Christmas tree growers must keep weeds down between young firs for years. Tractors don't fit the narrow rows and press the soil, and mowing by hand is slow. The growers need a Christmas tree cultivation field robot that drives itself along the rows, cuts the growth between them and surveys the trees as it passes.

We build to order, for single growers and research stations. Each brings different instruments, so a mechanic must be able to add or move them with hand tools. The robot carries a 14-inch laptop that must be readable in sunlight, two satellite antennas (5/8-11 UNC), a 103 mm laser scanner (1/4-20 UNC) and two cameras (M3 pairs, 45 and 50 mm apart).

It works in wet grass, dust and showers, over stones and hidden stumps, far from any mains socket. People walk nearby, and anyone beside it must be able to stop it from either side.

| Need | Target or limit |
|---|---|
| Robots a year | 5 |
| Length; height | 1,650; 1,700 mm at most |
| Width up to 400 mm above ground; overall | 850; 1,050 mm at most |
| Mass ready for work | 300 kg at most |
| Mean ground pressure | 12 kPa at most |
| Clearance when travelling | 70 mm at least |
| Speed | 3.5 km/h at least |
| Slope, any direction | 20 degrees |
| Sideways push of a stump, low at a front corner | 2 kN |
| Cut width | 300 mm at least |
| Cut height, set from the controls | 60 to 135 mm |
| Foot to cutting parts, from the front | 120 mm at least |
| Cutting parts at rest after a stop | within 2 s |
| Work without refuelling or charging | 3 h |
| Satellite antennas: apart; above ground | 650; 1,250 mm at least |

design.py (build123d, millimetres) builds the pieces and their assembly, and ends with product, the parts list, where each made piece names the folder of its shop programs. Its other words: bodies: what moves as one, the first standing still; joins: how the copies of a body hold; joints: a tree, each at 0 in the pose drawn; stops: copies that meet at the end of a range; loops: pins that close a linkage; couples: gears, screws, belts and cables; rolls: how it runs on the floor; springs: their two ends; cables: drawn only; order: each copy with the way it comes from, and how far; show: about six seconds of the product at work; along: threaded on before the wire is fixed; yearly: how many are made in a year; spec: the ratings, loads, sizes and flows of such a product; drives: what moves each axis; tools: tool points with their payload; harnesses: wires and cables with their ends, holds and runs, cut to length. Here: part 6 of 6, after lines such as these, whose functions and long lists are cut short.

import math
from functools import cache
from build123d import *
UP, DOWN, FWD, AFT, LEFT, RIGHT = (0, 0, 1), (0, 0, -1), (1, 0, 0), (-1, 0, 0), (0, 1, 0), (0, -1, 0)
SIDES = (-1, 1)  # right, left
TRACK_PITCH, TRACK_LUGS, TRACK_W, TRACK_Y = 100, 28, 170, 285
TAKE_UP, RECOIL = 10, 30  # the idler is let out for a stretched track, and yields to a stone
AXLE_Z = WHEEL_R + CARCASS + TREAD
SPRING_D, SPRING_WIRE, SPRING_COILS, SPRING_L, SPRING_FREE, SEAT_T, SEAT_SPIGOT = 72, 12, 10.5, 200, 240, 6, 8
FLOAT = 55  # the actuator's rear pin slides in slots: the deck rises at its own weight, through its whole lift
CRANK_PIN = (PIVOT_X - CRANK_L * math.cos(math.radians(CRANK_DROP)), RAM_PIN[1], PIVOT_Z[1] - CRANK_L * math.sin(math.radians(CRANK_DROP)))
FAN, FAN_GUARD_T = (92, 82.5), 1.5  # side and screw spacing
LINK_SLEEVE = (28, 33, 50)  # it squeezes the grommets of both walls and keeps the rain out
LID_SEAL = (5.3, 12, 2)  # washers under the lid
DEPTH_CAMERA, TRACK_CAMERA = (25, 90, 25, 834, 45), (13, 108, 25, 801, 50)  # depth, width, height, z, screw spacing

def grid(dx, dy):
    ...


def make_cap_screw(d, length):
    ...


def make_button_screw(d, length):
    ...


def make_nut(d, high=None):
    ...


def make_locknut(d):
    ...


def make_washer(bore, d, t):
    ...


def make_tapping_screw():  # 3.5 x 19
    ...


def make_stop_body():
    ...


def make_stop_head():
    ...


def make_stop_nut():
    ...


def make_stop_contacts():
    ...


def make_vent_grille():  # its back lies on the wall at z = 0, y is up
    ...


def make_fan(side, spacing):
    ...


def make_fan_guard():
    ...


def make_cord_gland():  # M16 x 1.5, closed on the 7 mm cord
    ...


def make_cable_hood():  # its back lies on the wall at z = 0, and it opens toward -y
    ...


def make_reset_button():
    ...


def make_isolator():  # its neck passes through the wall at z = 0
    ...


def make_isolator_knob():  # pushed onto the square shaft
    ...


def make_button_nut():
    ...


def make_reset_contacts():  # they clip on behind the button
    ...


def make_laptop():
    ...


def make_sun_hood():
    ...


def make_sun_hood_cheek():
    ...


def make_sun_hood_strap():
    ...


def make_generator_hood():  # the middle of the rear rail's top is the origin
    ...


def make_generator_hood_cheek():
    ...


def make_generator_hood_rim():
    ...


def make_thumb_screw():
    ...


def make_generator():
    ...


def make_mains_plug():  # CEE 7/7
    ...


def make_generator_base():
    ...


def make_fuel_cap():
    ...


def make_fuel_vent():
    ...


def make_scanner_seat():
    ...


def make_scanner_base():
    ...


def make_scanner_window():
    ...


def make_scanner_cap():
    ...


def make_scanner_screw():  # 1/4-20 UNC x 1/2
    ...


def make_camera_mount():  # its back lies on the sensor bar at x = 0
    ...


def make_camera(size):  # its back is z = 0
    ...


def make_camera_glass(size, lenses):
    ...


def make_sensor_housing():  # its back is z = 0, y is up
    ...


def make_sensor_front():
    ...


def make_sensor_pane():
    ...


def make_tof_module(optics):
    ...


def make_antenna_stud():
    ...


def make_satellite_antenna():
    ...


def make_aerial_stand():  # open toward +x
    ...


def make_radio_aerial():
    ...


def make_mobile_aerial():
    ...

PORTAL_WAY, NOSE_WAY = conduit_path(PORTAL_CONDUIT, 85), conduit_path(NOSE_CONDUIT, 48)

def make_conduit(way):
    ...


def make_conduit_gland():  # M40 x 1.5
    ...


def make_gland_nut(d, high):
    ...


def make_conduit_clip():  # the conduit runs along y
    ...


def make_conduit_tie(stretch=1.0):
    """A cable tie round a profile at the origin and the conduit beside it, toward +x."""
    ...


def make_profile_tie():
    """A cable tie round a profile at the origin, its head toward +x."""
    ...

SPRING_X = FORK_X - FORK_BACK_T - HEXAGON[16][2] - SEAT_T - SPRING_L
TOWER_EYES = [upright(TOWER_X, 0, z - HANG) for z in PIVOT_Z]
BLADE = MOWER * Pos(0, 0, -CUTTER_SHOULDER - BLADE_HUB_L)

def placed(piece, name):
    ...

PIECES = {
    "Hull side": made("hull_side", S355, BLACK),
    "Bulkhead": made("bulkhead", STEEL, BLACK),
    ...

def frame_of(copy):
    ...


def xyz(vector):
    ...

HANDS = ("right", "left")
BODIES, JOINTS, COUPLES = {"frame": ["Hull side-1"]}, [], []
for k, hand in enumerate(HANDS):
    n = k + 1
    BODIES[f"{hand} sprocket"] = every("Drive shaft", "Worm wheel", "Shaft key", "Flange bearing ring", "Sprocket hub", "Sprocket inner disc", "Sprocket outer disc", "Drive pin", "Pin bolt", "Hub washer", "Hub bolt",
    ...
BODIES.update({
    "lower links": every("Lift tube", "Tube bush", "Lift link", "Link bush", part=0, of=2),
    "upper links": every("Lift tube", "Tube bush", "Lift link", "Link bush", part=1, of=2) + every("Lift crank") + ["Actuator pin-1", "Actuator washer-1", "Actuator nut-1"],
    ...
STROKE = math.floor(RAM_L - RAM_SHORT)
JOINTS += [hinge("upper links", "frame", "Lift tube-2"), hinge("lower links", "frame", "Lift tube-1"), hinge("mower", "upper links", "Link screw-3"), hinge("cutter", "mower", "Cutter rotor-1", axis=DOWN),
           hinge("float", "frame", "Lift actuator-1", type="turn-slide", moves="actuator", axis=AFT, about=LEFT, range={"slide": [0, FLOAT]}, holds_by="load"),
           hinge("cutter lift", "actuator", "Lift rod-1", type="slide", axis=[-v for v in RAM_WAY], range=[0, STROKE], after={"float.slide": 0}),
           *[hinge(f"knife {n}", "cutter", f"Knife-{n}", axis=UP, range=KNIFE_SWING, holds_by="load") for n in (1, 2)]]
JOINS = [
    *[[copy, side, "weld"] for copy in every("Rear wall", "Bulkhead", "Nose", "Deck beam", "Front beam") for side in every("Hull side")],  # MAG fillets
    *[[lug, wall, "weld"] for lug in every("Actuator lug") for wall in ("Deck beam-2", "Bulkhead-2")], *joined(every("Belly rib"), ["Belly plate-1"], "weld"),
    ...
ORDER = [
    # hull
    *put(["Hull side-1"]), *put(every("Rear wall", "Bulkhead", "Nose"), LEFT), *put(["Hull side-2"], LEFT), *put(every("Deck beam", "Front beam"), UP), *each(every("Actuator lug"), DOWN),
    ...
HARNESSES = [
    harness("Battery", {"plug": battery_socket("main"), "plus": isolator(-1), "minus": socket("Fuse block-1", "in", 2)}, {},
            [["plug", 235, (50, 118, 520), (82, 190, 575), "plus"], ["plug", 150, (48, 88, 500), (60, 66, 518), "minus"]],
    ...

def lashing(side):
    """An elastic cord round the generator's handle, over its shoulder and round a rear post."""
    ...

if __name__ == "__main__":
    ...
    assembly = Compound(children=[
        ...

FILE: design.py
        *placed(make_vent_grille(), "Vent grille"),  # Vent grille
        *placed(make_cap_screw(4, 10), "Vent screw"),  # Vent screw
        *placed(make_fan(*FAN), "Fan"),  # Fan
        *placed(make_fan_guard(), "Fan guard"),  # Fan guard
        *placed(make_cap_screw(4, 35), "Fan screw"),  # Fan screw
        *placed(make_cord_gland(), "Cord gland"),  # Cord gland
        *placed(make_gland_nut(16, 5), "Cord gland nut"),  # Cord gland nut
        *placed(make_washer(*LINK_SLEEVE), "Link sleeve"),  # Link sleeve
        *placed(make_cable_hood(), "Cable hood"),  # Cable hood
        *placed(make_button_screw(6, 16), "Hood screw"),  # Hood screw
        *placed(make_locknut(6), "Hood nut"),  # Hood nut
        *placed(make_stop_body(), "Stop button"),  # Stop button
        *placed(make_stop_head(), "Stop button head"),  # Stop button head
        *placed(make_stop_nut(), "Stop button nut"),  # Stop button nut
        *placed(make_stop_contacts(), "Stop contacts"),  # Stop contacts
        *placed(make_reset_button(), "Reset button"),  # Reset button
        *placed(make_button_nut(), "Reset button nut"),  # Reset button nut
        *placed(make_reset_contacts(), "Reset contacts"),  # Reset contacts
        *placed(make_isolator_knob(), "Isolator knob"),  # Isolator knob
        *placed(make_button_nut(), "Isolator nut"),  # Isolator nut
        *placed(make_isolator(), "Isolator contacts"),  # Isolator contacts
        *placed(make_laptop(), "Laptop"),  # Laptop
        *placed(make_button_screw(5, 12), "Laptop screw"),  # Laptop screw
        *placed(make_washer(*LID_SEAL), "Lid washer"),  # Lid washer
        *placed(make_sun_hood(), "Sun hood"),  # Sun hood

        *placed(make_sun_hood_cheek(), "Sun hood cheek"),  # Sun hood cheek
        *placed(make_sun_hood_strap(), "Sun hood strap"),  # Sun hood strap
        *placed(make_button_screw(5, 12), "Sun hood screw"),  # Sun hood screw
        *placed(make_locknut(5), "Sun hood nut"),  # Sun hood nut
        *placed(make_generator(), "Generator"),  # Generator
        *placed(make_generator_base(), "Generator base"),  # Generator base
        *placed(make_mains_plug(), "Mains plug"),  # Mains plug
        *placed(make_fuel_cap(), "Fuel cap"),  # Fuel cap
        *placed(make_fuel_vent(), "Fuel vent"),  # Fuel vent
        *placed(make_generator_hood(), "Generator hood"),  # Generator hood
        *placed(make_generator_hood_cheek(), "Generator hood cheek"),  # Generator hood cheek
        *placed(make_generator_hood_rim(), "Generator hood rim"),  # Generator hood rim
        *placed(make_thumb_screw(), "Thumb screw"),  # Thumb screw
        *placed(make_scanner_seat(), "Scanner seat"),  # Scanner seat
        *placed(make_scanner_base(), "Scanner base"),  # Scanner base
        *placed(make_scanner_window(), "Scanner window"),  # Scanner window
        *placed(make_scanner_cap(), "Scanner cap"),  # Scanner cap
        *placed(make_scanner_screw(), "Scanner screw"),  # Scanner screw
        *placed(make_camera_mount(), "Camera mount"),  # Camera mount
        *placed(make_camera(DEPTH_CAMERA), "Depth camera"),  # Depth camera
        *placed(make_camera_glass(DEPTH_CAMERA, (-32, -11, 17, 32)), "Depth camera glass"),  # Depth camera glass
        *placed(make_camera(TRACK_CAMERA), "Tracking camera"),  # Tracking camera
        *placed(make_camera_glass(TRACK_CAMERA, (-23, 41)), "Tracking camera glass"),  # Tracking camera glass
        *placed(make_cap_screw(3, 8), "Camera screw"),  # Camera screw
        *placed(make_sensor_housing(), "Sensor housing"),  # Sensor housing
        *placed(make_sensor_front(), "Sensor front"),  # Sensor front
        *placed(make_sensor_pane(), "Sensor pane"),  # Sensor pane
        *placed(make_tapping_screw(), "Sensor front screw"),  # Sensor front screw
        *placed(make_tof_module(grid(32, 32)), "Infrared lamp"),  # Infrared lamp
        *placed(make_tof_module([(19, 21)]), "Range camera"),  # Range camera
        *placed(make_button_screw(4, 12), "Module screw"),  # Module screw
        *placed(make_antenna_stud(), "Antenna stud"),  # Antenna stud
        *placed(make_satellite_antenna(), "Satellite antenna"),  # Satellite antenna
        *placed(make_aerial_stand(), "Aerial stand"),  # Aerial stand
        *placed(make_radio_aerial(), "Radio aerial"),  # Radio aerial
        *placed(make_mobile_aerial(), "Mobile aerial"),  # Mobile aerial
        *placed(make_nut(12, 6), "Aerial nut"),  # Aerial nut
        *placed(make_conduit(PORTAL_WAY), "Portal conduit"),  # Portal conduit
        *placed(make_conduit(NOSE_WAY), "Nose conduit"),  # Nose conduit
        *placed(make_conduit_gland(), "Conduit gland"),  # Conduit gland
        *placed(make_gland_nut(40, 7), "Gland nut"),  # Gland nut
        *placed(make_conduit_clip(), "Conduit clip"),  # Conduit clip
        *placed(make_cap_screw(6, 10), "Clip screw"),  # Clip screw
        *placed(make_conduit_tie(1.08), "Post tie"),  # Post tie
        *placed(make_conduit_tie(), "Bar tie"),  # Bar tie
        *placed(make_profile_tie(), "Sensor tie"),  # Sensor tie
    ])


product = {
    "name": "Christmas tree cultivation field robot",
    "yearly": 5,
    "pieces": PIECES,
    "bodies": BODIES,
    "joins": JOINS,
    "joints": JOINTS,
    "couples": COUPLES,
    "loops": [{"between": ["lower links", "mower"], "at": xyz(TOWER_EYES[0].position), "axis": LEFT}, {"between": ["cutter lift", "upper links"], "at": CRANK_PIN, "axis": LEFT}],
    "stops": [*[{"joint": f"{hand} tensioner", "at": -RECOIL, "between": [f"Idler axle-{k + 1}", f"Track frame-{k + 1}"]} for k, hand in enumerate(HANDS)],
              *[{"joint": f"{hand} tensioner", "at": 0, "between": [f"Tension nut-{k + 1}", f"Spring wall-{k + 1}"]} for k, hand in enumerate(HANDS)],
              *[{"joint": "float.slide", "at": place, "between": ["Float pin-1", "Actuator lug-1"]} for place in (0, FLOAT)]],
    "springs": [{"copy": f"Tension spring-{k + 1}", "from": ["frame", (SPRING_X, SIDES[k] * TRACK_Y, AXLE_Z)], "to": [f"{hand} tensioner", (SPRING_X + SPRING_L, SIDES[k] * TRACK_Y, AXLE_Z)]}
                for k, hand in enumerate(HANDS)],
    "drives": [*[{"joint": f"{hand} sprocket", "by": [f"Track motor-{k + 1}", f"Track rotor-{k + 1}"], "rated": 130, "peak": 260, "speed": 450, "brake": True} for k, hand in enumerate(HANDS)],
               {"joint": "cutter lift", "by": ["Lift actuator-1", "Lift rod-1"], "rated": 1500, "peak": 1500, "speed": 6, "brake": True},  # its screw locks itself
               {"joint": "cutter", "by": ["Cutter motor-1", "Cutter rotor-1"], "rated": 4.8, "peak": 9.5, "speed": 18000}],
    "tools": [{"on": "Blade bar-1", "at": xyz(BLADE.position), "payload_kg": 0}],
    "rolls": {"along": FWD, "wheels": [["right sprocket", "Wheel rim-1"], ["left sprocket", "Wheel rim-3"]]},  # the rims roll on the tracks, and unequal speeds steer
    "harnesses": HARNESSES,
    "cables": [lashing(side) for side in SIDES],
    "order": ORDER,
    "show": [{"move": {"cutter lift": STROKE, "float.slide": 0}, "seconds": 1}, {"move": {"roll": 400}, "seconds": 1.5}, {"move": {"cutter lift": 0, "cutter": 720}, "seconds": 1},
             {"move": {"roll": 1300, "cutter": 4320}, "seconds": 3, "steady": True}],
    "spec": {"grams": 300000, "size": [1500, 922, 1539], "volts": 48,
             "loads": [*[{"joint": f"{hand} sprocket", "newton_metres": 260} for hand in HANDS],
                       {"on": "Idler axle-1", "newtons": 2000, "way": LEFT, "at": xyz(frame_of("Idler axle-1").origin)}]},  # slewing against a stump
}
